Hand-over after the visit, 300 arms a year

The customer supplies machine builders, who bolt a small six-axis robot arm into lathe and press cells to load parts. They need an enclosed arm: coolant and chips tear off outside cables. Our cabinet stays as it is.

**Work**
- 6 kg including gripper, its centre up to 100 mm ahead of the tool face and 50 mm off its axis.
- Nominal reach 930 mm from base axis to wrist centre, within 5 mm.
- At least 130°/s on the three main axes, 200°/s on the next two, 300°/s at the tool.
- Base turns ±150°, wrist bends ±110°, tool turns ±300°.
- Repeatability ±0.1 mm.

**Fit**
- Four M12 bolts on a 220 mm square. Base no wider than 300 mm, and no more than 270 mm behind its axis, cabinet plugs off.
- Tool face ISO 9409-1-31.5-4-M5. Beside it, a flat area of at least 85 × 75 mm that builders can drill for up to 1 kg of valves or sensors, counted in the 6 kg.
- At least ten 24 V signal lines, ending at the elbow or beyond.
- Two MIL-DTL-5015 size 28 connectors to the cabinet; single-phase 220 V, 2,300 W of motors.
- 65 kg at most; cell hoists are small.

**Life in the cell**
- IP65, behind a fence.
- It must hold its pose when power fails.
- Somebody will drive a main axis into its end stop at full speed. A cheap part may be lost, but the arm must work again that shift without leaving its bolts.
- Any battery must be changeable from outside, with power on.

**Money**
The bare arm should cost us about 5,000 US dollars. We are a machine works with a small fitting crew: assembly is by hand, and tooling must pay for itself within a year.

# The design

**What the joints must hold**

The worst pose is the arm stretched level. With 100 mm ahead and 50 mm aside, the load's centre lies 235 mm from the wrist centre. I put the links past the shoulder at 14.5, 8.0, 5.3 and 3.3 kg, estimates still to be weighed. The shoulder, J2, then holds 9.81 × (6 × 1.15 + 3.3 × 0.95 + 5.3 × 0.77 + 8.0 × 0.50 + 14.5 × 0.25) = 213 N m. The elbow, J3, holds about 70 N m. At J5 the load alone gives 6 × 9.81 × 0.235 = 13.8 N m, and the wrist about 1 more; J4 sees the same with the wrist bent sideways. J6 holds 6 × 9.81 × 0.05 = 2.9 N m.

Repeatability chooses the gearing. One arc minute of backlash at J1 is 0.27 mm at 930 mm, more than the whole ±0.1 mm band, so cheaper planetary gearheads lose. I take strain-wave units, each with a crossed-roller bearing that also serves as a joint bearing.

| Axis | Motor | Ratio at the joint | Rated / peak torque | Speed |
|---|---|---|---|---|
| J1 | 750 W | 120 | 215 / 640 N m | 148°/s |
| J2 | 750 W | 161 | 265 / 484 N m | 148°/s |
| J3 | 400 W | 120 | 105 / 217 N m | 148°/s |
| J4 | 200 W | 81 | 34 / 96 N m | 222°/s |
| J5 | 100 W | 81 | 17 / 52 N m | 222°/s |
| J6 | 100 W | 51 | 9.5 / 23 N m | 360°/s |

The motors add up to 2,300 W. Each has a brake to hold the pose without power.

**Keeping every lead inside**

This decides the layout. Twelve leads rise through J1. A motor on that axis would be simplest, but it would fill the middle, which they need. So the J1 motor hangs 99.2 mm behind the axis, and a 32-to-48-tooth belt drives a hollow size 40 unit. The motor and connectors fill a rear box 154 mm wide, narrower than the 264 mm foot.

At J2 I weigh one cheek against two. Strength doesn't settle it: 37 kg of arm and load, 95 mm to the side, gives only 35 N m. But the J2 motor and reducer fill the axis on their side, and the leads need the other. A far cheek on a 6916 bearing gives them a hollow stub with a 72 mm bore. The reducer takes all thrust and the bearing floats. The price is width, 266 mm over the covers.

J3 repeats the stub. A J3 motor on the axis, 114 mm long, would lie where the J4 motor must go, so it sits in the bridge between the cheeks and drives a 1:1 belt over 280 mm centres. J4's motor lies in the elbow and turns a hollow drive tube by a short belt. Four 4 mm leads and a 3 mm earth wire fill 57 of the 154 mm² in the sleeve through it, or 37%.

For the wrist I could leave both motors in the elbow, with concentric shafts and bevel gears. That would save J2 about 0.62 × 9.81 × (0.93 − 0.50) = 2.6 N m for the J6 motor. J2 has 52 N m to spare, so the motor rides in the wrist on its own axis and the bevel gears go. J5's motor lies across the forearm, 135 mm behind its joint, with a belt along one prong.

Leads twist in free loops: J1 has at least 0.53 m for 165°, or 311° a metre, against the cable's 360. None passes J6.

**Thirteen castings and few special parts**

Milled from solid, the pedestal alone would need a block of 264 × 346 × 237 mm, or 58 kg of aluminium. Dies wouldn't pay back in a year at 300 arms. So the thirteen housings and covers are A356 sand castings, hardened to T6, with drafted sides and walls mostly 4 to 8 mm thick. Cores form the rooms. Paired bearing seats are finished in one clamping, since two supports on one axis would otherwise bind. Where two bearings meet on one joint, the reducer's output at J2 and J3, and the stub at J5, has 0.3 mm of float on its diameter and is tightened last.

The cost aim also makes me repeat parts: three equal arm pulleys, two wrist pulleys, two support stubs and two arm motor plates. Motor plates are laser-cut 6061 with slots to tension the belts; pulleys are turned 6061. Stubs are C45, ground and nickel-plated for bearing and seal. The tool flange is stainless 303. Acetal sleeves and liners guard the leads.

**Water**

J1, J4 and the stub sides of J2, J3 and J5 have lip seals. On the drive sides, and at J6, only the reducer's own bearing closes the turning gap, and that is the weak spot for IP65: units with sealed bearings must be specified there, or outer seals added. The stubs, and all reducers but J1's, have O-rings. Faced covers squeeze 1.5 mm foam to 1 mm, down to a steel shim at each screw, so hard tightening can't crush it. The turret's rolled lid follows its form less exactly, so it gets 3 mm foam squeezed to 2.1.

**Driving into the stops**

At full speed J2 carries about ½ × 24 × 2.58² = 80 J, with the inertia in kg m² an estimate, and the motor still pushes. A rigid stop would pass the blow to the bearings. Instead a lug on the turret carries acetal blocks in a groove of the far cheek. Each has 12 × 15 mm less a 6 mm screw hole, 152 mm², and crushes at about 100 MPa: 15 kN. At 66 mm radius that is 990 N m, above the 484 + 213 = 697 N m of peak torque and weight. To take the 80 J as well, I estimate that a block is crushed by 10.5 mm, and its force rises to 23 kN. J3 has lower blocks. A window in the groove's wall lets them be changed in place.

At J1 a soft S355 pin bends. Its 16 mm neck, turned from 25 mm bar, yields at 345 × 16³ / 6 = 236 N m; over a 25 mm lever that is about 9.4 kN. It is replaced from outside.

**Putting it together, and getting back in**

The J1 unit is bolted under the turret, and both go down into the pedestal; belt and motor follow from below. The harness is laid while the turret is empty, then the J2 drive slides in as a bench-built group. Lower arm, elbow and drive cheek close round the stubs. J4, forearm, wrist and J6 follow, and most covers come last. Two plugs and an earth lug under the elbow cover free the J4 belt.

The encoders' cell sits in a sealed holder in the rear plate, beside the two cabinet connectors. Twelve user lines end in an M12 socket on the elbow. At the tool, an 8 mm bracket lies round the flange, its front 8 mm behind the ISO face.

**Check against the brief**

- Load, held still: met on rated torque at J2 to J6; J5 is closest, about 14.8 of 17 N m.
- Reach: met. 10 + 485 + √(430² + 60²) = 929 mm.
- Speeds: met by gearing, 148, 222 and 360°/s against 130, 200 and 300. J2's motor then turns at 3,970 rpm, above its rated 3,000 but below its limit of 5,000, so it can't give full torque continuously there. That the arm can move its load at these speeds all day isn't shown: torque and heat over a loading cycle still have to be worked out for every axis.
- Travel: met, ±165°, ±122.5° and ±360°. With the wrist bent 110°, the bracket's corner still clears the forearm by 114 × sin 110° − 131 × cos 70° − 54 = 8 mm; at the full 122.5° the bracket must point away from it.
- Repeatability and IP65: to be tested.
- Base: met, 264 mm wide and 239 mm to the connectors' ends; M12 pattern as asked.
- Tool face: met, for grippers that centre in its Ø20 recess and for those that centre on its Ø40 rim. A bracket flush with the face would hide all 8 mm of that rim, so the flange reaches 8 mm past it. That costs J5 6 × 9.81 × 0.008 = 0.5 N m. Drillable area: met, 98 × 87 mm clear of the flange.
- Signals: met, twelve lines.
- Connectors, supply and motor power: met, with two of size 28, 220 V motors and 2 × 750 + 400 + 200 + 2 × 100 = 2,300 W.
- Mass: my budget is 55.3 kg, but the castings as drawn bring my tally to 59. Both are under 65; to be weighed.
- Holding without power: to be tested. All six motors have brakes; J2's must hold 213 / 161 = 1.3 N m.
- Overrun: to be tested. I estimate 21 kN on J2's far bearing, close to its 24 kN static rating. Makers rate this size differently, so the figure must be confirmed for the bearing we buy.
- Battery: met. The holder's cap unscrews from outside, and the cabinet's 5 V feeds the encoders meanwhile.
- Cost: not costed. Sand castings, repeated parts and laser-cut plates serve it. Parts and fitting hours must be priced against the 5,000 dollars, and patterns and core boxes against a year's saving, before any are ordered.

I accept some awkward service. J1's motor comes out from below, so the arm must be lifted for it. J2's motor needs the drive cheek off; two dowels put that back in place. Without that cheek no brake holds the shoulder and the far bearings can slide off their stubs, so up to 14.5 + 8.0 + 5.3 + 3.3 + 6 = 37 kg, with the load still on, could fall on the fitter. A service cradle must carry lower arm and elbow before the cheek is loosened; its strength and fixing have to be worked out before release. The model doesn't have this cradle, so safe service of J2's motor is still missed. J3 stops at 70° down to keep the belt cover off the lower arm. J4 to J6 have no hard stops and rely on the controller.

design.py (build123d, millimetres) builds the pieces and their assembly, and ends with product, the parts list, where each made piece names the folder of its shop programs. Its other words: bodies: what moves as one, the first standing still; joins: how the copies of a body hold; joints: a tree, each at 0 in the pose drawn; couples: gears, screws, belts and cables; cables: drawn only; order: each copy with the way it comes from, and how far; show: about six seconds of the product at work; stands: false if it is held, hung or bolted down; mounted: what a wall, door or bench holds; yearly: how many are made in a year; spec: the ratings, loads, sizes and flows of such a product; drives: what moves each axis; tools: tool points with their payload; unit: two parts of one bought reducer or screw. Part 1 of 5:

FILE: design.py
"""Six-axis bench robot, 6 kg payload, 930 mm reach."""

import functools
import math
from bisect import bisect
from itertools import accumulate
from typing import NamedTuple

from build123d import *


# ---------------------------------------------------------------- axes
J2_X, J2_Z = 10, 363
ARM_LENGTH = 485
J4_OFFSET = 60
FOREARM_LENGTH = 430
LEAN = 31  # lower arm, back from upright
RISE = 20.5  # forearm, above level
DROOP = 70.5  # flange axis, below the forearm
TWIST = 7  # tool bracket, about J6

# ---------------------------------------------------------------- pedestal and turret
FOOT, FOOT_CORNER, FOOT_UNDER, FOOT_TOP, FOOT_PAD, PAD_R = 264, 20, 10, 20, 44, 21.5
COLUMN_R, COLUMN_TOP, COLUMN_WALL = 109, 237, 7
BOX_REAR, BOX_HALF, BOX_TOP, BOX_WALL = -214, 77, 222, 6
SKIRT_UNDER, SKIRT_TOP = 238, 266
TURRET_R, TURRET_HALF, TURRET_BLEND = 77, 66, 8
LUG_R, LUG_WIDTH, LUG_HEIGHT, LUG_BLEND = 131, 24, 18, 10
LID_ARC, LID_HALF, LID_SHEET, LID_SEAT = 55, 56, 2, 76  # the lid's seat is milled into the crown, to this radius

# ---------------------------------------------------------------- lower arm: x from J2 to J3, z to the rear
CHEEK_R, CHEEK_BOW, CHEEK_IN, CHEEK_OUT, CHEEK_WALL = 79, 26, 68, 122, 6
CHEEK_COVER_HEIGHT, CHEEK_COVER_EDGE, COVER_WALL = 10, 6, 4
BRIDGE = [(273, -27), (152, -24), (116, 86), (280, 86)]  # the folded forearm clears its front at any turn of J4
BRIDGE_CORNER, BRIDGE_END, BRIDGE_BLEND = 22, -66, 6

# ---------------------------------------------------------------- elbow: x along the forearm from J3
# Rows: x, half width, underside, top, height of the widest line, fullness below and above it.
ELBOW_REAR, SNOUT_FRONT, SNOUT_R = -70, 150, 62
ELBOW_ROWS = [(ELBOW_REAR, 64, -52, 107, 28, 7, 3.6), (-40, 66, -66, 115, 28, 7, 3.8), (0, 66, -73, 120, 28, 7, 3.8), (35, 66, -64, 120, 28, 7, 3.4),
              (58, 66, -45, 120, 32, 6, 2.8), (72, 65, -25, 120, 42, 4.5, 2.4), (86, 64, -10, 121, 52, 3, 2.2), (105, 63, -3, 122, 58, 2.2, 2.1),
              (125, SNOUT_R, -2, 122, J4_OFFSET, 2, 2), (SNOUT_FRONT, SNOUT_R, -2, 122, J4_OFFSET, 2, 2)]
SADDLE_X, SADDLE_LENGTH, SADDLE_HALF, SADDLE_TOP = 20, 28, 32, 127
SNOUT_RING_LENGTH = 18

# ---------------------------------------------------------------- forearm: x from the wrist centre
NECK_START, FORK_HALF, FORK_GAP, FORK_GAP_END, PRONG_R, FORK_HEIGHT = -260, 60, 40.5, -104, 59, 50
NECK_R, FORK_COVER_REAR, PRONG_EDGE = 57, -202, 2
# The neck stays round on top up to the covers, and there swells into the fork; its underside fills out sooner.
FOREARM_ROWS = [(NECK_START, NECK_R, -NECK_R, NECK_R, 0, 2, 2), (-244, NECK_R, -NECK_R, 55.5, 0, 2.4, 2), (-228, 58, -56, 54.5, 0, 3.1, 2.2), (-214, 63, -55, 54, 0, 4.2, 3.4),
                (-197, 70, -54, 54, 0, 7, 7), (-120, 70, -54, 54, 0, 7, 7), (-10, 70, -54, 54, 0, 7, 7)]
# Tiers of the fork's covers: radius, half height, radius of the waist between the two, top, slope of the flank, edge radius.
BELT_COVER_TIERS = [(PRONG_R, FORK_HEIGHT, 24, 15, 2, 6), (43, 34, 10, 29, 12, 4), (34, 24, 10, 37, 26, 5)]
CABLE_COVER_TIERS = [(PRONG_R, FORK_HEIGHT, 24, 9, 2, 5)]
# One ramp runs down through all tiers to the belt cover's rear end: where it leaves the top, its slope, and the radius of its edges. The upper tiers rise from coves.
RAMP_START, RAMP_SLOPE, RAMP_EDGE, TIER_COVE = -148, 29, 2.5, 3

# ---------------------------------------------------------------- wrist: x along J6 from the wrist centre
BARREL_R, BARREL_HALF, BARREL_EDGE, NOSE_R, NOSE_FRONT = 58, 39, 2.5, 38, 73
# The nose flares into the barrel. Rows: x, half height, fullness.
NOSE_ROWS = [(x, NOSE_R, -high, high, 0, n, n) for x, high, n in ((26, 50, 6), (38, 44.5, 4.2), (50, 40.5, 2.8), (62, 38.5, 2.2), (NOSE_FRONT, NOSE_R, 2))]
HUMP_HALF, HUMP_HEIGHT, HUMP_REAR, HUMP_CORNER = 35, 43, -69, 4
CAP_INSET, CAP_DEPTH, CAP_SLOPE = 3, 9, 25  # a low cap on the hump's end, set in from its edge
NOSE_RING_LENGTH, NOSE_SEAM = 28, (9, 11.1, 0.6)  # the groove round it: from, to, depth
FLANGE_FACE, RIM_CLEAR = 130, 8  # the flange's rim stands out of the bracket, for grippers that centre on it
BRACKET_R, BRACKET_LENGTH, BRACKET_THICK = 49, 122, 8

# ---------------------------------------------------------------- drives
J1_SCREW_SEAT, LEDGE_UNDER, J1_SEAT, LEDGE_TOP, J1_OUTPUT = 176, 183, 190, 195, 246
J1_CENTRES, J1_MOTOR_Z, J1_BELT_WIDTH = 99.2, 138, 15
SPIGOT_D, SPIGOT_END, TURRET_FLOOR, TURRET_SEAT, TURRET_INSIDE = 180, 227, 256, 61, 53
ADAPTER_THICK, J2_WEB = 10, 113
J3_SEAT, J3_WEB, J3_PAD, J3_PLATE, J3_CENTRES, J3_SLANT = 44, 88, 97, 86, 280, 5
J3_MOTOR = (ARM_LENGTH - J3_CENTRES * math.cos(math.radians(J3_SLANT)), J3_CENTRES * math.sin(math.radians(J3_SLANT)))
J4_SEAT, J4_CENTRES, ELBOW_WALL, ELBOW_BACK_WALL = 122, 55, 6, 10
J4_MOTOR_Z = J4_OFFSET - J4_CENTRES
ROOT_FACE, ROOT_WALL, TRACK_D, WINDOW_D = -270, 14, 80, 72
J5_SEAT, J5_WEB, J5_CENTRES, WRIST_INSIDE = 47, 30, 135, 24
J6_ADAPTER, J6_OUTPUT = 4, 105
# Slotted motor plates: half length, half width, where the slots lie along and across, thickness, screw, slot.
PLATE_80, PLATE_60, PLATE_40 = (44, 56, 26, 48.5, 8, 5, 5.8), (32, 48, 16, 41, 6, 4, 4.5), (26, 39, 14, 31, 6, 4, 4.5)
BELT_PITCH, BELT_WIDTH, BELT_BACK, PITCH_LINE = 5, 9, 1.7, 0.57  # HTD 5M
GROOVE_DEPTH, GROOVE_R, GROOVE_FLARE, TOOTH_ROUND = 2.16, 1.56, 7, 0.48  # HTD 5M groove: depth, radius of its bottom, slope of each flank, radius at the tips
CHEEK_BEARING, BEARING_FLOOR, HUB_D, HUB_TOP, STUB_SPIGOT = (80, 110, 16), 99, 126, 103, 86  # 6916: 24 kN static
# Stops of J2 and J3: a lug cast on turret and elbow runs in a groove of the far cheek. An acetal block on each of its ends is crushed in an overrun, at about
# 100 MPa, and so limits the force; it is then changed through a window in the groove's wall, with the arm in place
#   J2: 80 J of arm, load and rotor, and 690 N m of peak torque and weight. 152 mm2 give 15 kN, and 23 after 10.5 mm (9 degrees):
#     110 MPa on the lug's end and the groove's, 45 in the lug's root, 21 kN on the bearing.
#   J3: 15 J and 280 N m. 92 mm2 give 9 to 10 kN over 3.5 mm (3 degrees); the folded forearm then stands 9 mm or more off the lower arm, at any turn of J4.
STOP_R, STOP_WIDTH, STOP_ARC, STOP_LAND, STOP_TOP, J2_STOP_ANGLE, J3_STOP_ANGLE = 66, 14, 40, 66.5, 83, 270, 106
STOP_GROOVE, STOP_FLOOR, STOP_MIDDLE = STOP_WIDTH + 1, STOP_TOP + 1, (CHEEK_IN + STOP_TOP) / 2
BLOCK_LENGTH, BLOCK_WIDTH, BLOCK_FOOT, BLOCK_HEIGHTS = 32, 12, 5, {"J2": 15, "J3": 10}
BLOCK_ARC = 2 * math.degrees(math.asin((BLOCK_LENGTH - STOP_GROOVE / 2) / 2 / STOP_R))  # a block lies on a chord, from the lug to the centre of its round nose
# Stop of J1: the neck of a mild steel pin bends in an overrun, and so limits the force; pin and bush are then changed from outside
#   80 J and 640 N m. The neck yields at 10 kN, and takes 18 after 10 mm (5 degrees): 135 MPa in the socket and 120 in the skirt's lug, of the castings' 165.
PIN_SHANK, PIN_NECK, PIN_HEAD = (25, 39), (16, 21), (20, 12)  # diameter, length
STOP_BOSS, J1_BUMPER, J1_PIN_X = 44, 26, -123
HARNESS_POST = 94
ZERO_KEY = 4  # the gauge key that lies in both zero notches of a joint
FIT, TIGHT = 0.03, 0.02  # off a spigot's diameter, and off a bore that grips a bearing or a pin
PLAY = 0.1  # in the milled pilots of J1
FLOAT = 0.3  # round the outputs of J2 and J3 and the stub of J5: each finds its place in line with the joint's other bearing, and its screws are tightened last

RANGES = {"J1": (-165, 165), "J2": (LEAN - 70, LEAN + 88), "J3": (RISE - LEAN - 85, RISE - LEAN + 70), "J4": (-175, 175),
          "J5": (-122.5 - DROOP, 122.5 - DROOP), "J6": (-360 + TWIST, 360 + TWIST)}


class Servo(NamedTuple):
    """An AC servo motor with brake and encoder: flange face at z = 0, shaft along +z."""
    frame: int
    corner: float
    length: int
    flange: float
    pilot: int
    circle: int
    screw: int
    shaft: int
    shoulder: int
    tip: int
    key: int
    end_screw: int


MOTOR_750 = Servo(80, 105, 129, 8, 70, 90, 6, 19, 4, 35, 6, 6)
MOTOR_400 = Servo(60, 79, 114, 6.5, 50, 70, 5, 14, 4, 30, 5, 5)
MOTOR_200 = MOTOR_400._replace(length=97)
MOTOR_100 = Servo(40, 54, 101, 5, 30, 46, 4, 8, 3, 25, 3, 3)
ENCODER_LENGTH, BRAKE_LENGTH = 26, 30


class Wave(NamedTuple):
    """A hat-type strain-wave unit with its crossed-roller bearing: the flexspline's flange at z = 0, the circular spline's face at z = length."""
    outside: int
    circle: int
    count: int
    screw: int
    flange: int
    small: int
    small_circle: int
    small_count: int
    length: int
    cup: int


WAVE_40 = Wave(170, 158, 12, 6, 30, 135, 122, 16, 56, 100)
WAVE_32 = Wave(142, 132, 12, 5, 24, 110, 100, 16, 42, 80)
WAVE_25 = Wave(110, 102, 12, 4, 20, 85, 77, 16, 44, 62)
WAVE_20 = Wave(90, 84, 12, 3, 17, 70, 62, 16, 38, 50)
WAVE_17 = Wave(80, 74, 12, 3, 15, 60, 54, 16, 32, 42)
WAVE_14 = Wave(70, 64, 8, 3, 13, 54, 44, 8, 28, 35)

PITCH = {3: 0.5, 4: 0.7, 5: 0.8, 6: 1, 8: 1.25, 12: 1.75, 20: 2.5}
CLEAR = {3: 3.4, 4: 4.5, 5: 5.5, 6: 6.6, 8: 9}

FOAM, GASKET = 1.5, 1  # sheet under every faced cover, and the steel shim at each screw that stops its squeeze
LID_FOAM, LID_SHIM = 3, 2  # thicker under the rolled lid, whose form strays by 0.3
LID_GAP = LID_SHIM + 0.1  # flat shims on a round seat
DRAFT = 1.2
SLOPE = math.tan(math.radians(DRAFT))

# Each link's frame as it stands. In all of them y runs along J2, from the near cheek to the far one; the robot faces the product's -y.
GROUND = Rot(0, 0, -90)
ARM = GROUND * Pos(J2_X, 0, J2_Z) * Rot(0, -90 - LEAN, 0)
ELBOW = ARM * Pos(ARM_LENGTH, 0, 0) * Rot(0, 90 + LEAN - RISE, 0)
FORE = ELBOW * Pos(FOREARM_LENGTH, 0, J4_OFFSET)
WRIST = FORE * Rot(0, DROOP, 0)
TOOL = WRIST * Rot(-TWIST, 0, 0)

UP, DOWN, NEAR, FAR, AHEAD, BACK = (0, 0, 1), (0, 0, -1), (0, -1, 0), (0, 1, 0), (1, 0, 0), (-1, 0, 0)
ON_BASE = (Align.CENTER, Align.CENTER, Align.MIN)


# ================================================================ helpers

def facing(at, way, x_dir=None):
    """The plane through a point whose normal is way."""
    return Plane(at, x_dir=x_dir or (FAR if abs(way[0]) > 0.9 else AHEAD), z_dir=way)


def rod(at, way, d, length, mode=Mode.ADD, taper=0):
    """A cylinder from a point along a direction, or a cone that narrows by taper degrees."""
    with Locations(facing(at, way)):
        if taper:
            Cone(d / 2, d / 2 - length * math.tan(math.radians(taper)), length, align=ON_BASE, mode=mode)
        else:
            Cylinder(d / 2, length, align=ON_BASE, mode=mode)


def rounded(plane, x0, x1, y0, y1, radius):
    """A rectangle with round corners on a plane."""
    with BuildSketch(plane) as sketch:
        with Locations(((x0 + x1) / 2, (y0 + y1) / 2)):
            Rectangle(x1 - x0, y1 - y0)
        if radius:
            fillet(sketch.vertices(), radius)
    return sketch.sketch


def profile(points, plane=Plane.XZ, radius=0):
    """A closed outline through points; on the XZ plane, the (radius, height) section of a round piece. A third number rounds that corner."""
    with BuildSketch(plane) as sketch:
        with BuildLine():
            Polyline(*[p[:2] for p in points], close=True)
        make_face()
        if radius:
            fillet(sketch.vertices(), radius)
        for x, y, corner in [p for p in points if len(p) == 3]:
            fillet(sketch.vertices().sort_by_distance((x, y, 0))[0], corner)
    return sketch.sketch


def side(y):
    """The plane across the arm at y, with the link's x and z as its axes."""
    return Plane.XZ.offset(-y)


def section(x, half, low, high, mid, n_low, n_high):
    """A link's outline across x. n: 2 is an ellipse, 7 nearly square. Flat backs fall away from the parting at y = 0."""
    fine = []
    for k in range(401):
        turn = math.pi / 2 - k * math.pi / 400
        reach, n = (high - mid, n_high) if turn > 0 else (low - mid, n_low)
        y = half * max(math.cos(turn), 0) ** (2 / n) if 0 < k < 400 else 0
        lean = math.copysign(SLOPE * min(n - 2, 1) * y, reach)
        fine.append(Vector(x, y, mid + (reach - lean) * abs(math.sin(turn)) ** (2 / n)))
    run = [0, *accumulate((b - a).length for a, b in zip(fine, fine[1:]))]
    spots = [(bisect(run, s := run[-1] * k / 18) - 1, s) for k in range(1, 18)]
    points = [fine[0], *(fine[i] + (fine[i + 1] - fine[i]) * ((s - run[i]) / (run[i + 1] - run[i])) for i, s in spots), fine[-1]]
    ends = [(1, -SLOPE * min(n_high - 2, 1)), (-1, -SLOPE * min(n_low - 2, 1))]
    return Wire([Edge.make_spline([Vector(x, hand * p.Y, p.Z) for p in points], [Vector(0, hand * y, z) * (run[-1] / 18) for y, z in ends],
                                  parameters=list(range(19)), scale=False) for hand in (1, -1)])


def even(rows, count):
    """Rows at even steps, on curves that pass through the given ones and never overshoot them."""
    steps = [math.hypot(b[0] - a[0], max(abs(v - u) for u, v in zip(a[1:4], b[1:4]))) for a, b in zip(rows, rows[1:])]
    rates = [[(v - u) / h for u, v in zip(a, b)] for a, b, h in zip(rows, rows[1:], steps)]
    slopes = [rates[0], *([2 * p * q / (p + q) if p * q > 0 else 0 for p, q in zip(a, b)] for a, b in zip(rates, rates[1:])), rates[-1]]
    out = []
    for i in range(count):
        s, k = i * sum(steps) / (count - 1), 0
        while k < len(steps) - 1 and s > steps[k]:
            s, k = s - steps[k], k + 1
        t, h = s / steps[k], steps[k]
        out.append([(1 + 2 * t) * (1 - t) ** 2 * a + t * (1 - t) ** 2 * h * p + t * t * (3 - 2 * t) * b + t * t * (t - 1) * h * q
                    for a, b, p, q in zip(rows[k], rows[k + 1], slopes[k], slopes[k + 1])])
    return out


def flowing(rows, count=20):
    """A smooth solid along x through rows."""
    return Solid.make_loft([section(*row) for row in even(rows, count)])


def edges_at(builder, axis, value):
    """The edges that lie wholly in a plane across an axis."""
    index = [abs(v) for v in axis.direction].index(1)
    return [e for e in builder.edges() if all(abs(tuple(e @ t)[index] - value) < 1e-3 for t in (0, 0.3, 0.6))]


class Holes(NamedTuple):
    """A set of like holes: their mouths, the way out of them, and how they are made (drill, tap or ream)."""
    points: list
    way: tuple
    d: float
    depth: float
    kind: str = "drill"
    blind: bool = False
    sink: tuple = (0, 0)  # counterbore: diameter, depth

    @property
    def drill(self):
        return round(self.d - {"drill": 0, "tap": PITCH.get(self.d), "ream": 0.3}[self.kind], 1)

    @property
    def drill_depth(self):
        return self.depth + self.blind * {"drill": 0, "tap": 2.5 * PITCH.get(self.d, 0), "ream": 1}[self.kind]


def holes(*sets):
    for h in sets:
        wide, deep = h.sink
        edge = [(0, 0), *([(wide / 2, 0), (wide / 2, -deep)] if wide else []), (h.d / 2, -deep), (h.d / 2, -h.depth)]
        if h.blind:
            edge += [(h.drill / 2, -h.depth), (h.drill / 2, -h.drill_depth), (0, -h.drill_depth - h.drill / 2 * math.tan(math.radians(20)))]
        else:
            edge.append((0, -h.depth))
        tool = Solid.revolve(profile(edge).face(), 360, Axis.Z)
        with Locations(*[facing(p, h.way) for p in h.points]):
            add(tool, mode=Mode.SUBTRACT)


def ring(centre, way, d, count, start=0):
    """Points on a bolt circle about an axis; angles run from x to y, from x to z, or from y to z."""
    u, v = [Vector(*(i == k for i in range(3))) for k in range(3) if not way[k]]
    angles = [math.radians(start + 360 * k / count) for k in range(count)]
    return [tuple(Vector(centre) + (u * math.cos(a) + v * math.sin(a)) * (d / 2)) for a in angles]


def polar(radius, angle):
    return radius * math.cos(math.radians(angle)), radius * math.sin(math.radians(angle))


def at_y(y, spots):
    return [(x, y, z) for x, z in spots]


def at_x(x, spots):
    return [(x, y, z) for y, z in spots]


def at_z(z, spots):
    return [(x, y, z) for x, y in spots]


class Bore(NamedTuple):
    """A milled round seat: its mouth's centre, the way out of it, diameter, depth and lead-in."""
    at: tuple
    way: tuple
    d: float
    depth: float
    lead: float = 0


def bores(*seats):
    for b in seats:
        mouth = [(0, 0), (b.d / 2 + b.lead, 0), (b.d / 2, -b.lead)] if b.lead else [(0, 0), (b.d / 2, 0)]
        with Locations(facing(b.at, b.way)):
            add(Solid.revolve(profile([*mouth, (b.d / 2, -b.depth), (0, -b.depth)]).face(), 360, Axis.Z), mode=Mode.SUBTRACT)


class Notch(NamedTuple):
    """A zero notch: the centre of its round end and its mouth, both on its floor, the way up from that floor, and its height."""
    ends: list
    way: tuple
    height: float


def notches(*marks):
    for mark in marks:
        end, mouth = map(Vector, mark.ends)
        with BuildSketch(Plane((end + mouth) / 2, x_dir=mouth - end, z_dir=mark.way)) as slot:
            SlotCenterToCenter((mouth - end).length, ZERO_KEY)
        extrude(slot.sketch, mark.height, mode=Mode.SUBTRACT)


def keyhole(plane, radius, half, rear, blend=24):
    """A circle with a rectangle that runs back from it."""
    with BuildSketch(plane) as sketch:
        Circle(radius)
        with Locations((rear / 2, 0)):
            Rectangle(-rear, 2 * half)
        fillet([v for v in sketch.vertices() if abs(abs(v.Y) - half) < 1e-3 and v.X > rear + 1], blend)
        fillet([v for v in sketch.vertices() if v.X < rear + 1], 9)
    return sketch.sketch


def arc_slot(y, centre, radius, first, last, width):
    """A round-ended outline between two angles about a joint's centre (x, z)."""
    with BuildSketch(side(y)) as sketch:
        with BuildLine(mode=Mode.PRIVATE) as path:
            CenterArc(centre, radius, first, last - first)
        SlotArc(path.wire(), width)
    return sketch.sketch


def stop_ends(centre, angle):
    """The middle (x, z) of each flat end of a stop's lug, and the angle that it faces."""
    return [(tuple(Vector(centre) + Vector(polar(STOP_R, a)))[:2], a + hand * (90 + BLOCK_ARC / 2)) for hand in (1, -1) for a in [angle + hand * STOP_ARC / 2]]


def stop_taps(centre, angle):
    return [Holes(at_y(STOP_MIDDLE, [spot]), at_y(0, [polar(1, way)])[0], 3, 8.5, "tap", True) for spot, way in stop_ends(centre, angle)]


def stop_outline(centre, angle):
    with BuildSketch(side(STOP_LAND)) as sketch:
        add(side(0).to_local_coords(arc_slot(0, centre, STOP_R, angle - STOP_ARC / 2 - 3, angle + STOP_ARC / 2 + 3, STOP_WIDTH)))
        with Locations(*[Pos(*spot) * Rot(0, 0, way) for spot, way in stop_ends(centre, angle)]):
            Rectangle(STOP_WIDTH, 2 * STOP_WIDTH, align=(Align.MIN, Align.CENTER), mode=Mode.SUBTRACT)
    return sketch.sketch


def stop_foot(centre, angle, top=STOP_LAND):
    """The cast foot from which a stop's lug is milled."""
    with BuildPart() as part:
        extrude(arc_slot(TURRET_SEAT, centre, STOP_R, angle - STOP_ARC / 2, angle + STOP_ARC / 2, STOP_WIDTH + 5.4), top - TURRET_SEAT, dir=FAR, taper=1.5)
    return part.part


def stop_lug(centre, angle):
    add(stop_foot(centre, angle))
    extrude(stop_outline(centre, angle), STOP_TOP - STOP_LAND, dir=FAR)


def broken(points, size=0.5):
    """A round piece's section, anticlockwise in (radius, height), with its sharp outside corners chamfered."""
    out = []
    for a, b, c in zip(points[-1:] + points, points, points[1:] + points[:1]):
        u, v = Vector(a[:2]) - Vector(b[:2]), Vector(c[:2]) - Vector(b[:2])
        if len(b) == 2 and b[0] and u.cross(v).Z < 0 and abs(u.dot(v)) < 1e-6 and min(u.length, v.length) > 2.2 * size:
            out += [tuple(Vector(b) + w.normalized() * size)[:2] for w in (u, v)]
        else:
            out.append(b)
    return out


def turn(points, mode=Mode.ADD):
    revolve(profile(points), Axis.Z, mode=mode)


def key(motor, z0, z1, mode=Mode.ADD):
    """A parallel key to ISO 773 on the +x side of a motor's shaft, or its keyway in a hub."""
    top = key_top(motor) - (0.2 if mode == Mode.ADD else 0)
    with Locations((top / 2, 0, z0)):
        Box(top, motor.key, z1 - z0, align=ON_BASE, mode=mode)


def key_top(motor):
    return motor.shaft / 2 + {3: 1.4, 5: 2.3, 6: 2.8}[motor.key]


# ================================================================ outer bodies of the castings

def box_end(stock=0):
    """The plane of the rear box's end, facing ahead; as cast, it leans by a degree."""
    return Plane((BOX_REAR - 0.8 * stock, 0, BOX_TOP), x_dir=FAR, z_dir=at_y(0, [polar(1, -bool(stock))])[0])


@functools.cache
def pedestal_body(stock=0):
    """stock: left for machining on the column's top, under the feet and, with draft, behind the box."""
    with BuildPart() as part:
        height, lean = COLUMN_TOP - FOOT_UNDER, math.tan(math.radians(1))
        extrude(rounded(Plane.XY.offset(FOOT_UNDER), BOX_REAR - 20, -40, -BOX_HALF, BOX_HALF, 1), BOX_TOP - FOOT_UNDER, taper=1)
        split(bisect_by=box_end(stock))
        fillet(ShapeList(edges_at(part, Axis.Z, BOX_TOP)).filter_by(Axis.X), 12)
        with Locations(Pos(0, 0, FOOT_UNDER) * Rot(0, 0, 180)):
            Cone(COLUMN_R + height * lean, COLUMN_R - stock * lean, height + stock, align=ON_BASE)
        with BuildPart(mode=Mode.PRIVATE) as foot:
            extrude(rounded(Plane.XY.offset(FOOT_UNDER), -FOOT / 2, FOOT / 2, -FOOT / 2, FOOT / 2, FOOT_CORNER), FOOT_TOP - FOOT_UNDER, taper=3)
            fillet(edges_at(foot, Axis.Z, FOOT_TOP), 3)
            with BuildSketch(Plane.XY.offset(FOOT_UNDER)) as pads:
                with GridLocations(FOOT - FOOT_PAD, FOOT - FOOT_PAD, 2, 2):
                    Circle(PAD_R)
            extrude(pads.sketch, -FOOT_UNDER - stock, taper=3)
        creases = [e for e in part.edges() if abs(math.hypot((e @ 0.5).X, (e @ 0.5).Y) - COLUMN_R) < 5 and (e @ 0.5).X < 0
                   and abs((e @ 0.5).Y) > 1 and FOOT_TOP < (e @ 0.5).Z < BOX_TOP + 1 or abs((e @ 0.5).Z - BOX_TOP) < 1e-3 and e.geom_type == GeomType.CIRCLE and (e @ 0.5).X > BOX_REAR + 1]
        fillet(creases, 8)
        add(foot.part)
        with BuildPart(mode=Mode.PRIVATE) as cove:
            rod((0, 0, FOOT_UNDER + 1), UP, 2 * COLUMN_R + 34, FOOT_TOP - FOOT_UNDER - 1)
            rod((0, 0, FOOT_TOP), UP, 2 * COLUMN_R + 8, 40, taper=3)
            fillet([e for e in edges_at(cove, Axis.Z, FOOT_TOP) if e.radius < COLUMN_R + 10], 10)
        add(cove.part)
    return part.part


@functools.cache
def turret_body():
    with BuildPart() as part:
        with BuildPart(mode=Mode.PRIVATE) as skirt:
            rod((0, 0, SKIRT_UNDER), UP, 2 * COLUMN_R, SKIRT_TOP - SKIRT_UNDER, taper=2)
            fillet(edges_at(skirt, Axis.Z, SKIRT_TOP), 5)
        with BuildSketch(side(TURRET_HALF + 4)):
            with BuildLine():
                front, rear = math.radians(DRAFT), math.radians(174)
                crown = [(J2_X + TURRET_R * math.cos(a), J2_Z + TURRET_R * math.sin(a)) for a in (front, math.pi / 2, rear)]
                foot = SKIRT_TOP - 10
                ThreePointArc(*crown)
                Polyline(crown[2], (crown[2][0] + (crown[2][1] - foot) * math.tan(rear), foot), (crown[0][0] + (crown[0][1] - foot) * SLOPE, foot), crown[0])
            make_face()
        extrude(amount=2 * TURRET_HALF + 8, dir=NEAR)
        flanks = [(hand * (TURRET_HALF - (z - SKIRT_TOP) * math.tan(math.radians(1))), z) for hand, z in ((1, 200), (1, 500), (-1, 500), (-1, 200))]
        extrude(profile(flanks, Plane.YZ), 200, both=True, mode=Mode.INTERSECT)
        fillet([e for e in part.edges() if abs((e @ 0.5).Y) > 50 and (e @ 0.5).Z > foot + 1], 6.5)
        upright = part.part
        with BuildPart(mode=Mode.PRIVATE) as blend:
            add(upright)
            rod((0, 0, SKIRT_TOP), DOWN, 3 * COLUMN_R, 12)
            fillet([e for e in edges_at(blend, Axis.Z, SKIRT_TOP) if not e.is_closed], TURRET_BLEND)
            rod((0, 0, SKIRT_TOP - 4), UP, 2 * COLUMN_R - 4, TURRET_BLEND + 6, Mode.INTERSECT, taper=25)
        add([skirt.part, blend.part])
        with BuildPart(mode=Mode.PRIVATE) as lug:
            with BuildSketch(Plane.XY.offset(SKIRT_UNDER)) as plan:
                Circle(COLUMN_R - 1)
                with Locations((LUG_R / 2, 0)):
                    Rectangle(LUG_R, LUG_WIDTH)
                fillet([v for v in plan.vertices() if abs(v.Y) > 1 and 0 < v.X < COLUMN_R], LUG_BLEND)
                fillet(plan.vertices().group_by(Axis.X)[-1], 5)
            extrude(amount=LUG_HEIGHT, taper=2)
            fillet(edges_at(lug, Axis.Z, SKIRT_UNDER + LUG_HEIGHT), 3)
        add(lug.part)
    return part.part


def cheek_outline(y, inset=0):
    """The bowed outline of a cheek, from J2 to J3."""
    with BuildSketch(side(y)) as sketch:
        with BuildLine(mode=Mode.PRIVATE) as spine:
            ThreePointArc((0, 0), (ARM_LENGTH / 2, CHEEK_BOW), (ARM_LENGTH, 0))
        SlotArc(spine.wire(), 2 * (CHEEK_R - inset))
    return sketch.sketch


@functools.cache
def cheek_body(hand):
    """hand: 1 for the far cheek, -1 for the near one."""
    with BuildPart() as part:
        extrude(cheek_outline(CHEEK_OUT), CHEEK_OUT - CHEEK_IN, taper=1)
        fillet(edges_at(part, Axis.Y, CHEEK_IN), 4)
        if hand < 0:
            mirror(about=Plane.XZ, mode=Mode.REPLACE)
    return part.part


@functools.cache
def lower_arm_body():
    with BuildPart() as part:
        add(cheek_body(1))
        extrude(profile(BRIDGE, side(CHEEK_IN), BRIDGE_CORNER), CHEEK_IN - BRIDGE_END, dir=NEAR, taper=1)
        fillet(part.faces().filter_by(Plane.XZ).sort_by(Axis.Y)[1].inner_wires()[0].edges(), BRIDGE_BLEND)
    return part.part


BOW_R = ((ARM_LENGTH / 2) ** 2 + CHEEK_BOW ** 2) / (2 * CHEEK_BOW)
BOW_ANGLE = math.degrees(math.asin(ARM_LENGTH / 2 / BOW_R))
BOW_AXIS = Axis((ARM_LENGTH / 2, 0, CHEEK_BOW - BOW_R), FAR)


def crowned(half, height, edge, corner):
    """A crowned slab on the cheek's outline, from y = 0 up: one section swept along the bow and round both ends."""
    def rib(plane, whole):
        with BuildSketch(plane) as sketch:
            with BuildLine():
                crown = ThreePointArc((-half + 0.2, edge), (0, height), (half - 0.2, edge))
                Polyline(crown @ 1, (half, 0), (-half, 0), crown @ 0)
            make_face()
            fillet(sketch.vertices().group_by(Axis.Y)[-1], corner)
            if not whole:
                split(bisect_by=Plane.YZ)
        return sketch.sketch

    ends = [Plane((x, 0, 0), x_dir=(hand * math.sin(math.radians(BOW_ANGLE)), 0, math.cos(math.radians(BOW_ANGLE))),
                  z_dir=(-math.cos(math.radians(BOW_ANGLE)), 0, hand * math.sin(math.radians(BOW_ANGLE)))) for x, hand in ((0, -1), (ARM_LENGTH, 1))]
    with BuildPart() as part:
        revolve(rib(ends[0], True), BOW_AXIS, 2 * BOW_ANGLE)
        revolve(rib(ends[0], False), Axis((0, 0, 0), NEAR), 180)
        revolve(rib(ends[1], False), Axis((ARM_LENGTH, 0, 0), FAR), 180)
    return part.part


@functools.cache
def elbow_body():
    with BuildPart() as part:
        add(flowing(ELBOW_ROWS, 24))
        with BuildPart(mode=Mode.PRIVATE) as saddle:
            extrude(rounded(side(0), SADDLE_X - SADDLE_LENGTH / 2, SADDLE_X + SADDLE_LENGTH / 2, 100, SADDLE_TOP + 10, 4), SADDLE_HALF, both=True, taper=3)
            split(bisect_by=Plane.XY.offset(SADDLE_TOP), keep=Keep.BOTTOM)
        add(saddle.part)
    return part.part


def fork_outline(y, radius, half, rear, waist=24):
    """The outline of a prong, its cover and the cover's tiers."""
    return keyhole(side(y), radius, half, rear, waist)


def tiered(tiers, rear, start=0, cove=0):
    """A fork cover's body, from y = 0 toward the near side. The upper tiers end short of the lowest."""
    with BuildPart() as part:
        for k, (radius, half, waist, top, slope, edge) in enumerate(tiers):
            extrude(fork_outline(-start, radius, half, rear + 10 * k, waist), top - start, taper=slope)
            if k and cove:
                fillet([e for f in part.faces().filter_by(Plane.XZ) if abs(f.center().Y + start) < 1e-3 for w in f.inner_wires() for e in w.edges()], cove)
            fillet(edges_at(part, Axis.Y, -top), edge)
            start = top
    return part.part


def ramp(inset=0):
    """The plane of the belt cover's sloping rear end, facing out."""
    run, rise = polar(1, RAMP_SLOPE)
    return Plane((RAMP_START, -BELT_COVER_TIERS[-1][3], 0), x_dir=UP, z_dir=(-rise, -run, 0)).offset(-inset)


@functools.cache
def forearm_body(half=FORK_HALF):
    with BuildPart() as part:
        add(flowing(FOREARM_ROWS, 22))
        Box(700, 2 * half, 200, mode=Mode.INTERSECT)
        with BuildPart(mode=Mode.PRIVATE) as ends:
            for way in (NEAR, FAR):
                rod((0, 0, 0), way, 2 * (PRONG_R + FORK_HALF * SLOPE), half, taper=DRAFT)
        add(ends.part)
    return part.part


def fork_gap():
    with BuildPart() as part:
        extrude(rounded(Plane.XY, FORK_GAP_END, 100, -FORK_GAP, FORK_GAP, 4), 80, both=True)
    return part.part


def forked(body):
    """The forearm's body with the gap between its prongs, whose inner edges are round."""
    with BuildPart() as part:
        add(body)
        add(fork_gap(), mode=Mode.SUBTRACT)
        fillet([e for j in (-1, 1) for e in edges_at(part, Axis.Y, j * FORK_GAP) if e.geom_type != GeomType.LINE], PRONG_EDGE)
    return part.part


def hump_outline(x, inset=0):
    """The squared section of the hump and its cap."""
    high, wide = HUMP_HEIGHT - inset, HUMP_HALF - inset
    edge = high - wide * SLOPE
    with BuildSketch(Plane.YZ.offset(x)) as sketch:
        Polygon((0, high), (-wide, edge), (-wide, -edge), (0, -high), (wide, -edge), (wide, edge), align=None)
        fillet([v for v in sketch.vertices() if abs(v.X) > 1], HUMP_CORNER)
    return sketch.sketch


@functools.cache
def wrist_body():
    with BuildPart() as part:
        edge = BARREL_R - BARREL_HALF * SLOPE
        revolve(profile([(0, -BARREL_HALF), (-edge, -BARREL_HALF, BARREL_EDGE), (-BARREL_R, 0), (-edge, BARREL_HALF, BARREL_EDGE), (0, BARREL_HALF)], Plane.XY), Axis.Y)
        add(flowing(NOSE_ROWS, 10))
        extrude(hump_outline(HUMP_REAR), -HUMP_REAR - 20)
    return part.part


# ================================================================ pedestal

# Foot: four M12 anchors on a 220 square and two locating dowels
ANCHOR = (FOOT - FOOT_PAD) / 2
ANCHORS = Holes(at_z(FOOT_TOP, [(i * ANCHOR, j * ANCHOR) for i in (-1, 1) for j in (-1, 1)]), UP, 14, FOOT_TOP, sink=(26, 1.5))
FOOT_DOWELS = Holes(at_z(0, [(ANCHOR - 13.5, j * ANCHOR) for j in (-1, 1)]), DOWN, 6, 8, "ream", True)
HATCH_R, HATCH_HALF, HATCH_REAR, HATCH_RIM, HATCH_FACE = 68, 58, -154, 13, 7  # hatch in the underside, for the motor and the reducer's screws
HATCH_SPOTS = [(x, j * y) for x, y in ((HATCH_REAR + 8, HATCH_HALF + 7), (-85, HATCH_HALF + 7), polar(HATCH_R + 7, 100), polar(HATCH_R + 7, 35)) for j in (-1, 1)]
HATCH_TAPS = Holes(at_z(HATCH_FACE, HATCH_SPOTS), DOWN, 4, 11, "tap")
DOOR = (-56, 56, 26, 204)  # opening behind the rear plate
DOOR_WALL = 9
DOOR_SPOTS = [(j * (DOOR[1] + 6), z) for z in (DOOR[2] + 2, (DOOR[2] + DOOR[3]) / 2, DOOR[3] - 2) for j in (-1, 1)]
DOOR_TAPS = Holes(at_x(BOX_REAR, DOOR_SPOTS), BACK, 4, DOOR_WALL, "tap")
# The J1 reducer stands on its circular spline, on a ledge; the screws come from below
J1_BORES = [Bore((0, 0, COLUMN_TOP), UP, SPIGOT_D + 20, 9, 0.8), Bore((0, 0, COLUMN_TOP), UP, SPIGOT_D + 14, COLUMN_TOP - LEDGE_TOP),
            Bore((0, 0, LEDGE_TOP), UP, WAVE_40.small + PLAY, LEDGE_TOP - J1_SEAT, 0.8), Bore((0, 0, J1_SEAT), UP, 90, J1_SEAT - J1_SCREW_SEAT)]
J1_SEAT_HOLES = Holes(ring((0, 0, J1_SEAT), UP, WAVE_40.small_circle, WAVE_40.small_count), UP, CLEAR[6], J1_SEAT - J1_SCREW_SEAT)
SCREW_RING_R = WAVE_40.small_circle / 2 + 6
# The motor's plate hangs under two shelves
SHELF_SEAT, SHELF_THICK, SHELF_BOSS = J1_MOTOR_Z + PLATE_80[4], 12, 13
J1_PLATE_TAPS = Holes([(i * PLATE_80[2] - J1_CENTRES, j * PLATE_80[3], SHELF_SEAT) for i in (-1, 1) for j in (-1, 1)], DOWN, PLATE_80[5], SHELF_THICK, "tap")
HARNESS_SPAN = 72
EARTH_TAP = Holes([(-10, -50, J1_SCREW_SEAT)], DOWN, 4, 8, "tap", True)
# J1 stop behind the turret: a urethane bush on the pin meets the skirt's lug at 168 degrees each way
PIN_CLEARING = Bore((J1_PIN_X, 0, COLUMN_TOP), UP, PIN_SHANK[0] + 1.5, COLUMN_TOP - BOX_TOP)
PIN_SOCKET = Bore((J1_PIN_X, 0, BOX_TOP), UP, *PIN_SHANK, 0.5)
# Each joint has two zero notches, on its far or rear side. They line up with the arm upright, the forearm level and the flange down
J1_ZERO = [Notch(at_z(z, [polar(COLUMN_R + k, 135) for k in (-0.8, 5)]), way, 8) for z, way in ((COLUMN_TOP - 8, UP), (SKIRT_UNDER + 8, DOWN))]


def hatch_outline(z, grow=0):
    return keyhole(Plane.XY.offset(z), HATCH_R + grow, HATCH_HALF + grow, HATCH_REAR - 0.7 * grow, 40)


@functools.cache
def pedestal_room(stock=0):
    """Motor bay and rear box."""
    inner = COLUMN_R - COLUMN_WALL
    floor, half = FOOT_UNDER + 8, BOX_HALF - BOX_WALL
    with BuildPart() as part:
        extrude(rounded(Plane.XY.offset(floor), BOX_REAR - 20, -60, -half, half, 1), BOX_TOP - BOX_WALL - floor, taper=1)
        split(bisect_by=Plane.YZ.offset(BOX_REAR + DOOR_WALL))
        rod((0, 0, LEDGE_UNDER), UP, 2 * (COLUMN_R + 1), 100, Mode.SUBTRACT)
        rod((0, 0, floor), UP, 2 * (inner + 3.5), LEDGE_UNDER - floor, taper=1)
        turn([(0, J1_SCREW_SEAT - stock), (SCREW_RING_R, J1_SCREW_SEAT - stock), (SCREW_RING_R, J1_SCREW_SEAT + 1), (SCREW_RING_R + 12, LEDGE_UNDER), (0, LEDGE_UNDER)], Mode.SUBTRACT)
        for j in (-1, 1):
            shelf = [k * (PLATE_80[2] + 10) - J1_CENTRES for k in (-1, 1)] + sorted((j * (PLATE_80[3] - 7.5), j * inner))
            extrude(rounded(Plane.XY.offset(SHELF_SEAT + 2), *shelf, 5), SHELF_THICK - 2, mode=Mode.SUBTRACT)
        for x, y, z in J1_PLATE_TAPS.points:
            rod((x, y, z - stock), UP, SHELF_BOSS, stock + 3, Mode.SUBTRACT)
        rod((J1_PIN_X, 0, BOX_TOP), DOWN, STOP_BOSS, PIN_SOCKET.depth + BOX_WALL, Mode.SUBTRACT, taper=2)
    return part.part


def hatch_pad(stock=0):
    """The bottom plate's seat, which stands proud of the pedestal's body."""
    with BuildPart() as part:
        extrude(hatch_outline(FOOT_UNDER, HATCH_RIM), HATCH_FACE - stock - FOOT_UNDER, taper=3)
    return part.part


def make_pedestal():
    with BuildPart() as part:
        add(pedestal_body())
        add(hatch_pad())
        add(pedestal_room(), mode=Mode.SUBTRACT)
        extrude(hatch_outline(0), FOOT_TOP, mode=Mode.SUBTRACT)
        extrude(rounded(Plane.YZ.offset(BOX_REAR), *DOOR, 10), DOOR_WALL, mode=Mode.SUBTRACT)
        bores(*J1_BORES, PIN_CLEARING, PIN_SOCKET)
        holes(ANCHORS, FOOT_DOWELS, HATCH_TAPS, DOOR_TAPS, J1_SEAT_HOLES, J1_PLATE_TAPS, EARTH_TAP)
        notches(J1_ZERO[0])
    return part.part


# ================================================================ turret

J1_PILOT = Bore((0, 0, SPIGOT_END), DOWN, WAVE_40.outside + PLAY, J1_OUTPUT - SPIGOT_END, 0.8)
J1_RELIEF, J1_PASSAGE = Bore((0, 0, J1_OUTPUT), DOWN, 66, 1.5), Bore((0, 0, J1_OUTPUT), DOWN, 41, 14)
J1_BACK_FACE = Bore((0, 0, TURRET_FLOOR + 4), UP, 64, 4)
J1_FLANGE_TAPS = Holes(ring((0, 0, J1_OUTPUT), DOWN, WAVE_40.circle, 12, 15), DOWN, 6, 12, "tap", True)
J1_SLEEVE_CIRCLE = 52
J1_SLEEVE_TAPS = Holes(ring((0, 0, J1_OUTPUT + J1_RELIEF.depth), DOWN, J1_SLEEVE_CIRCLE, 3), DOWN, 3, TURRET_FLOOR - J1_OUTPUT - J1_RELIEF.depth, "tap")
TURRET_TOP = (-45, 56, -46, 46, 30)  # opening under the lid
J2_FLANGE_WALL = 11
TURRET_NEAR = [Bore((J2_X, -TURRET_HALF, J2_Z), NEAR, WAVE_32.outside + 1, TURRET_HALF - TURRET_SEAT), Bore((J2_X, -TURRET_SEAT, J2_Z), NEAR, 108, J2_FLANGE_WALL + 1, 0.5)]
TURRET_FAR = [Bore((J2_X, CHEEK_IN, J2_Z), FAR, 114, CHEEK_IN - TURRET_SEAT), Bore((J2_X, TURRET_SEAT, J2_Z), FAR, STUB_SPIGOT, 9, 0.5)]
J2_FLANGE_TAPS = Holes(ring((J2_X, -TURRET_SEAT, J2_Z), NEAR, WAVE_32.circle, 12, 15), NEAR, 5, J2_FLANGE_WALL, "tap")
STUB_CIRCLE = 101
J2_STUB_TAPS = Holes(ring((J2_X, TURRET_SEAT, J2_Z), FAR, STUB_CIRCLE, 6), FAR, 4, 8, "tap")
# A slanting bar under the motor takes the harness's twist of J1, and leads it to the stub
TURRET_BAR, TURRET_BAR_WAY = (J2_X, 29, 291), (0, -math.sqrt(0.5), math.sqrt(0.5))
TURRET_BAR_TAPS = Holes([(J2_X + j * HARNESS_SPAN / 2, *TURRET_BAR[1:]) for j in (-1, 1)], TURRET_BAR_WAY, 4, 9, "tap", True)
TURRET_EARTH = Holes([(J2_X, -41, TURRET_FLOOR + 6)], UP, 4, 7, "tap", True)
TURRET_ZERO = Notch(at_y(TURRET_INSIDE + 1, [(J2_X - TURRET_R - k, J2_Z) for k in (0.5, 6)]), FAR, 11)
J2_STOP_TAPS = stop_taps((J2_X, J2_Z), J2_STOP_ANGLE)
LID_SCREW_ANGLE, LID_SCREW_Y, LID_BOSS = 47, 40, 9
SEAT_ARC, SEAT_RUN_OUT = LID_ARC + 1.5, 10  # the seat runs out in a radius, just past the lid's ends


def lid_spots(radius):
    """The turret lid's four screws: their points on a radius, and the way out, front pair and rear pair."""
    ways = [(hand * math.sin(math.radians(LID_SCREW_ANGLE)), 0, math.cos(math.radians(LID_SCREW_ANGLE))) for hand in (1, -1)]
    return [([(J2_X + radius * way[0], j * LID_SCREW_Y, J2_Z + radius * way[2]) for j in (-1, 1)], way) for way in ways]


LID_TAPS = [Holes(points, way, 4, LID_BOSS, "tap") for points, way in lid_spots(LID_SEAT)]


@functools.cache
def turret_room():
    """The J2 motor's bay."""
    inner, floor = TURRET_R - 6, TURRET_FLOOR + 2
    with BuildPart() as part:
        with BuildSketch(side(0)):
            with BuildLine():
                ThreePointArc((J2_X + inner, J2_Z), (J2_X, J2_Z + inner), (J2_X - inner, J2_Z))
                Polyline((J2_X - inner, J2_Z), (J2_X - inner - 10, floor), (J2_X + inner + 2, floor), (J2_X + inner, J2_Z))
            make_face()
        extrude(amount=TURRET_INSIDE, both=True)
        fillet(edges_at(part, Axis.Z, floor), 3)
        rod((J2_X, J2_FLANGE_WALL - TURRET_SEAT, J2_Z), NEAR, 2 * TURRET_R - 4, J2_FLANGE_WALL, Mode.SUBTRACT)
        turn([(66, floor - 1), (110, floor - 1), (110, floor + 6), (69, floor + 6)], Mode.SUBTRACT)
        for spot in TURRET_BAR_TAPS.points:
            rod(spot, tuple(-Vector(TURRET_BAR_WAY)), 11, 44, Mode.SUBTRACT, taper=-3)
        rod(TURRET_EARTH.points[0], DOWN, 12, 6, Mode.SUBTRACT, taper=-5)
        for taps in LID_TAPS:
            for spot in taps.points:
                rod(spot, tuple(-Vector(taps.way)), 15, LID_BOSS, Mode.SUBTRACT, taper=12)
    return part.part


def make_turret():
    with BuildPart() as part:
        add(turret_body())
        turn([(0, SPIGOT_END), (SPIGOT_D / 2 - 1, SPIGOT_END), (SPIGOT_D / 2, SPIGOT_END + 1), (SPIGOT_D / 2, SKIRT_UNDER), (0, SKIRT_UNDER)])
        stop_lug((J2_X, J2_Z), J2_STOP_ANGLE)
        add(turret_room(), mode=Mode.SUBTRACT)
        extrude(rounded(Plane.XY.offset(J2_Z), *TURRET_TOP), 100, mode=Mode.SUBTRACT)
        extrude(arc_slot(0, (J2_X, J2_Z), LID_SEAT + SEAT_RUN_OUT, 90 - SEAT_ARC, 90 + SEAT_ARC, 2 * SEAT_RUN_OUT), TURRET_HALF, both=True, mode=Mode.SUBTRACT)
        bores(J1_PILOT, J1_RELIEF, J1_PASSAGE, J1_BACK_FACE, *TURRET_NEAR, *TURRET_FAR)
        holes(J1_FLANGE_TAPS, J1_SLEEVE_TAPS, J2_FLANGE_TAPS, J2_STUB_TAPS, TURRET_BAR_TAPS, TURRET_EARTH, *LID_TAPS, *J2_STOP_TAPS)
        notches(J1_ZERO[1], TURRET_ZERO)
    return part.part


# ================================================================ lower arm

def on_bow(x, out):
    """The point that lies a distance behind the cheek's centre line, at x along the arm."""
    return x, CHEEK_BOW - BOW_R + math.sqrt((BOW_R + out) ** 2 - (x - ARM_LENGTH / 2) ** 2)


COVER_SCREW_R, COVER_BOSS_R = 66, 7
END_X, END_Z = polar(COVER_SCREW_R, BOW_ANGLE)
CHEEK_SPOTS = [(-END_X, -END_Z), on_bow(132, -COVER_SCREW_R), on_bow(308, -COVER_SCREW_R), (ARM_LENGTH + END_X, -END_Z),
               on_bow(330, COVER_SCREW_R), on_bow(120, COVER_SCREW_R)]

CHEEK_TAPS = {hand: Holes(at_y(hand * CHEEK_OUT, CHEEK_SPOTS), (0, hand, 0), 4, 11, "tap", True) for hand in (1, -1)}
CHEEK_FLOOR = CHEEK_IN + CHEEK_WALL
BRIDGE_SPOTS = [(x, J3_MOTOR[1] + z) for x in (J3_MOTOR[0] - 49, J3_MOTOR[0] + 49) for z in (-30, 5, 40)]
BRIDGE_DOWEL_SPOTS = [(J3_MOTOR[0], J3_MOTOR[1] + z) for z in (-41, 48)]
BRIDGE_FLANGE, BRIDGE_BOSS = 16, 78
BRIDGE_WINDOW = (J3_MOTOR[0] - 42, J3_MOTOR[0] + 40, J3_MOTOR[1] - 33, J3_MOTOR[1] + 35)
BRIDGE_TAPS = Holes(at_y(BRIDGE_END, BRIDGE_SPOTS), NEAR, 6, 13, "tap", True)
BRIDGE_DOWELS = Holes(at_y(BRIDGE_END, BRIDGE_DOWEL_SPOTS), NEAR, 6 - TIGHT, 8, "ream", True)
HARNESS_BARS = [112, 300, 385]  # x of the bars that the harness is tied to
HARNESS_SPOTS = [(x, on_bow(x, 0)[1] + j * HARNESS_SPAN / 2) for x in HARNESS_BARS for j in (-1, 1)]
HARNESS_TAPS = Holes(at_y(HARNESS_POST, HARNESS_SPOTS), FAR, 4, 9, "tap", True)
ARM_BORES = [b for x in (0, ARM_LENGTH) for b in (Bore((x, CHEEK_IN, 0), NEAR, 114, 4), Bore((x, CHEEK_IN + 4, 0), NEAR, CHEEK_BEARING[1] - TIGHT, BEARING_FLOOR - CHEEK_IN - 4, 0.8),
                                                   Bore((x, BEARING_FLOOR, 0), NEAR, CHEEK_BEARING[1] - 7, HUB_TOP - BEARING_FLOOR))]
ARM_EARTH = Holes(at_y(HARNESS_POST, [on_bow(160, 48)]), FAR, 4, 7, "tap", True)
J3_ZERO_ANGLE = 10
ARM_ZEROS = [Notch(at_y(CHEEK_IN + 11, spots), NEAR, 11) for spots in ([(0, CHEEK_R + k) for k in (1, 6)], [(ARM_LENGTH + x, z) for k in (-0.8, 5) for x, z in [polar(CHEEK_R + k, J3_ZERO_ANGLE)]])]
# The travel of each stop's lug in the cheek: joint's x, first and last angle, and how far past them a block meets the groove's end
STOP_TRAVELS = [(0, *[J2_STOP_ANGLE - 90 - LEAN + q for q in RANGES["J2"]], 2), (ARM_LENGTH, *[J3_STOP_ANGLE + RISE - 90 - LEAN - q for q in RANGES["J3"][::-1]], 1.5)]
# The grooves, and the windows to which a block is turned to be changed: joint's x, radius, first and last angle, width
STOP_GROOVES = [(x, STOP_R, first - end, last + end, STOP_GROOVE) for x, first, last, past in STOP_TRAVELS for end in [STOP_ARC / 2 + BLOCK_ARC + past]]
STOP_WINDOWS = [(x, CHEEK_R - 1, middle - 22, middle + 22, 12) for x, middle in ((0, 160), (ARM_LENGTH, 45))]


def cheek_pan(hand, islands):
    """The open side of a cheek, less the bosses that stand in it: (x, z, diameter, top)."""
    with BuildPart() as part:
        extrude(cheek_outline(CHEEK_OUT + 8, CHEEK_WALL - 0.3), CHEEK_OUT + 8 - CHEEK_FLOOR, taper=1.5)
        fillet(edges_at(part, Axis.Y, CHEEK_FLOOR), 3)
        for x, z, d, top in [*islands, *[(x, z, 2 * COVER_BOSS_R + 5, CHEEK_OUT + 8) for x, z in CHEEK_SPOTS]]:
            rod((x, CHEEK_FLOOR, z), FAR, d, top - CHEEK_FLOOR, Mode.SUBTRACT, taper=1.5)
        if hand < 0:
            mirror(about=Plane.XZ, mode=Mode.REPLACE)
    return part.part


def lower_arm_pan(stock=0):
    hubs = [(x, 0, d, top) for x in (0, ARM_LENGTH) for d, top in ((2 * CHEEK_R - 2, STOP_FLOOR + 5), (HUB_D, HUB_TOP))]
    return cheek_pan(1, [*hubs, *[(x, z, 13, HARNESS_POST + stock) for x, _, z in HARNESS_TAPS.points + ARM_EARTH.points]])


@functools.cache
def bridge_room():
    """The J3 motor's bay, with a window at each end."""
    with BuildPart() as part:
        with BuildSketch(side(CHEEK_IN - 1)):
            add(Plane.XZ.to_local_coords(profile(BRIDGE, Plane.XZ, BRIDGE_CORNER)))
            offset(amount=-CHEEK_WALL)
        extrude(amount=CHEEK_IN - 1 - BRIDGE_END - BRIDGE_FLANGE - 3, dir=NEAR, taper=1)
        extrude(rounded(side(0), *BRIDGE_WINDOW, 8), CHEEK_OUT - 22, both=True)
    return part.part


def make_lower_arm():
    with BuildPart() as part:
        add(lower_arm_body())
        add(lower_arm_pan(), mode=Mode.SUBTRACT)
        add(bridge_room(), mode=Mode.SUBTRACT)
        bores(*ARM_BORES)
        for x, *slot in STOP_GROOVES + STOP_WINDOWS:
            extrude(arc_slot(STOP_FLOOR, (x, 0), *slot), STOP_FLOOR - CHEEK_IN, mode=Mode.SUBTRACT)
        holes(CHEEK_TAPS[1], BRIDGE_TAPS, BRIDGE_DOWELS, HARNESS_TAPS, ARM_EARTH)
        notches(*ARM_ZEROS)
    return part.part


J2_RECESS = 102
DRIVE_BORES = [Bore((0, -CHEEK_IN, 0), FAR, WAVE_32.outside + 5, J2_RECESS - CHEEK_IN), Bore((0, -J2_RECESS, 0), FAR, WAVE_32.small + FLOAT, J2_WEB - J2_RECESS, 0.8),
               Bore((ARM_LENGTH, -CHEEK_IN, 0), FAR, WAVE_25.outside + 2, 2), Bore((ARM_LENGTH, -CHEEK_IN - 2, 0), FAR, WAVE_25.small + FLOAT, J3_WEB - CHEEK_IN - 2, 0.8),
               Bore((ARM_LENGTH, -J3_WEB, 0), FAR, 56, J3_PAD - J3_WEB)]
J2_OUTPUT_HOLES = Holes(ring((0, -CHEEK_OUT, 0), NEAR, WAVE_32.small_circle, 16), NEAR, CLEAR[5], CHEEK_OUT - J2_WEB, sink=(10, 3))
J3_OUTPUT_HOLES = Holes(ring((ARM_LENGTH, -J3_PAD, 0), NEAR, WAVE_25.small_circle, 16), NEAR, CLEAR[4], J3_PAD - J3_WEB)
BRIDGE_HOLES = Holes(at_y(-BRIDGE_BOSS, BRIDGE_SPOTS), NEAR, CLEAR[6], BRIDGE_BOSS + BRIDGE_END)
# The first dowel places the cheek in a reamed hole. The second only clocks it, in a slot that points at the first
CHEEK_DOWEL = Holes(at_y(BRIDGE_END, BRIDGE_DOWEL_SPOTS[:1]), FAR, 6, 9, "ream", True)
DOWEL_SLOT_LENGTH = 9


def dowel_slot():
    with BuildSketch(side(BRIDGE_END - CHEEK_DOWEL.depth)) as sketch:
        with Locations(BRIDGE_DOWEL_SPOTS[1]):
            SlotOverall(DOWEL_SLOT_LENGTH, CHEEK_DOWEL.d + TIGHT, rotation=90)
    return sketch.sketch


J3_PLATE_TAPS = Holes([(J3_MOTOR[0] + i * PLATE_60[2], -J3_PLATE, J3_MOTOR[1] + j * PLATE_60[3]) for i in (-1, 1) for j in (-1, 1)], NEAR, 4, 9, "tap", True)
J3_RAILS = [(J3_MOTOR[0] - 26, J3_MOTOR[0] + 26, J3_MOTOR[1] + z - 8.5, J3_MOTOR[1] + z + 8.5) for z in (-PLATE_60[3] - 3, PLATE_60[3] + 3)]


def drive_cheek_pan(stock=0):
    with BuildPart() as part:
        add(cheek_pan(-1, [(0, 0, 2 * CHEEK_R - 2, CHEEK_OUT + 8), (ARM_LENGTH, 0, 124, CHEEK_FLOOR + 2), (ARM_LENGTH, 0, 99, J3_PAD + stock),
                           *[(x, z, 13, BRIDGE_BOSS + stock) for x, z in BRIDGE_SPOTS]]))
        for rail in J3_RAILS:
            extrude(rounded(side(-CHEEK_FLOOR), *rail, 5), J3_PLATE + stock - CHEEK_FLOOR, taper=1.5, mode=Mode.SUBTRACT)
    return part.part


def bridge_pad(stock=0):
    """The drive cheek's seat on the bridge."""
    with BuildPart() as part:
        with BuildSketch(side(-CHEEK_IN - 1)):
            add(Plane.XZ.to_local_coords(profile(BRIDGE, Plane.XZ, BRIDGE_CORNER)))
            offset(amount=-2.3)
        extrude(amount=CHEEK_IN + 1 + BRIDGE_END + stock, dir=FAR, taper=1.5)
    return part.part


def make_drive_cheek():
    with BuildPart() as part:
        add(cheek_body(-1))
        add(bridge_pad())
        add(drive_cheek_pan(), mode=Mode.SUBTRACT)
        extrude(rounded(side(BRIDGE_END), *BRIDGE_WINDOW, 8), 12, mode=Mode.SUBTRACT)
        bores(*DRIVE_BORES)
        holes(CHEEK_TAPS[-1], J2_OUTPUT_HOLES, J3_OUTPUT_HOLES, BRIDGE_HOLES, CHEEK_DOWEL, J3_PLATE_TAPS)
        extrude(dowel_slot(), CHEEK_DOWEL.depth, dir=FAR, mode=Mode.SUBTRACT)
    return part.part


CHEEK_COVER_SEAT = 2.8
CHEEK_COVER_HOLES = {hand: Holes(at_y(hand * CHEEK_COVER_HEIGHT, CHEEK_SPOTS), (0, hand, 0), CLEAR[4], CHEEK_COVER_HEIGHT, sink=(8, CHEEK_COVER_HEIGHT - CHEEK_COVER_SEAT))
                     for hand in (1, -1)}


@functools.cache
def cheek_cover_casting(hand):
    with BuildPart() as part:
        add(crowned(CHEEK_R, CHEEK_COVER_HEIGHT, CHEEK_COVER_EDGE, 4))
        with BuildPart(mode=Mode.PRIVATE) as hollow:
            add(crowned(CHEEK_R - CHEEK_WALL, CHEEK_COVER_HEIGHT - COVER_WALL, CHEEK_COVER_EDGE - COVER_WALL + 0.6, 2))
            for spot in at_y(0, CHEEK_SPOTS):
                rod(spot, FAR, 2 * COVER_BOSS_R + 2, CHEEK_COVER_HEIGHT, Mode.SUBTRACT, taper=-5)
        add(hollow.part, mode=Mode.SUBTRACT)
        if hand < 0:
            mirror(about=Plane.XZ, mode=Mode.REPLACE)
    return part.part


def make_far_cheek_cover():
    with BuildPart() as part:
        add(cheek_cover_casting(1))
        holes(CHEEK_COVER_HOLES[1])
    return part.part


def make_near_cheek_cover():
    with BuildPart() as part:
        add(cheek_cover_casting(-1))
        holes(CHEEK_COVER_HOLES[-1])
    return part.part


# ================================================================ elbow

J4_AT = (0, J4_OFFSET)
ELBOW_MOUTH = Bore((0, -CHEEK_IN, 0), NEAR, 114, CHEEK_IN - TURRET_SEAT)
ELBOW_NEAR = [Bore((0, -TURRET_SEAT, 0), NEAR, WAVE_25.outside + FIT, TURRET_SEAT - J3_SEAT, 0.8), Bore((0, -J3_SEAT, 0), NEAR, STUB_SPIGOT + 1, 11)]
ELBOW_FAR = [Bore((0, CHEEK_IN, 0), FAR, 114, CHEEK_IN - TURRET_SEAT), Bore((0, TURRET_SEAT, 0), FAR, STUB_SPIGOT, 11, 0.5)]
STUB_BOSS_WALL = 8  # round the recess of the stub's seat, so that the seat joins the side at its full thickness
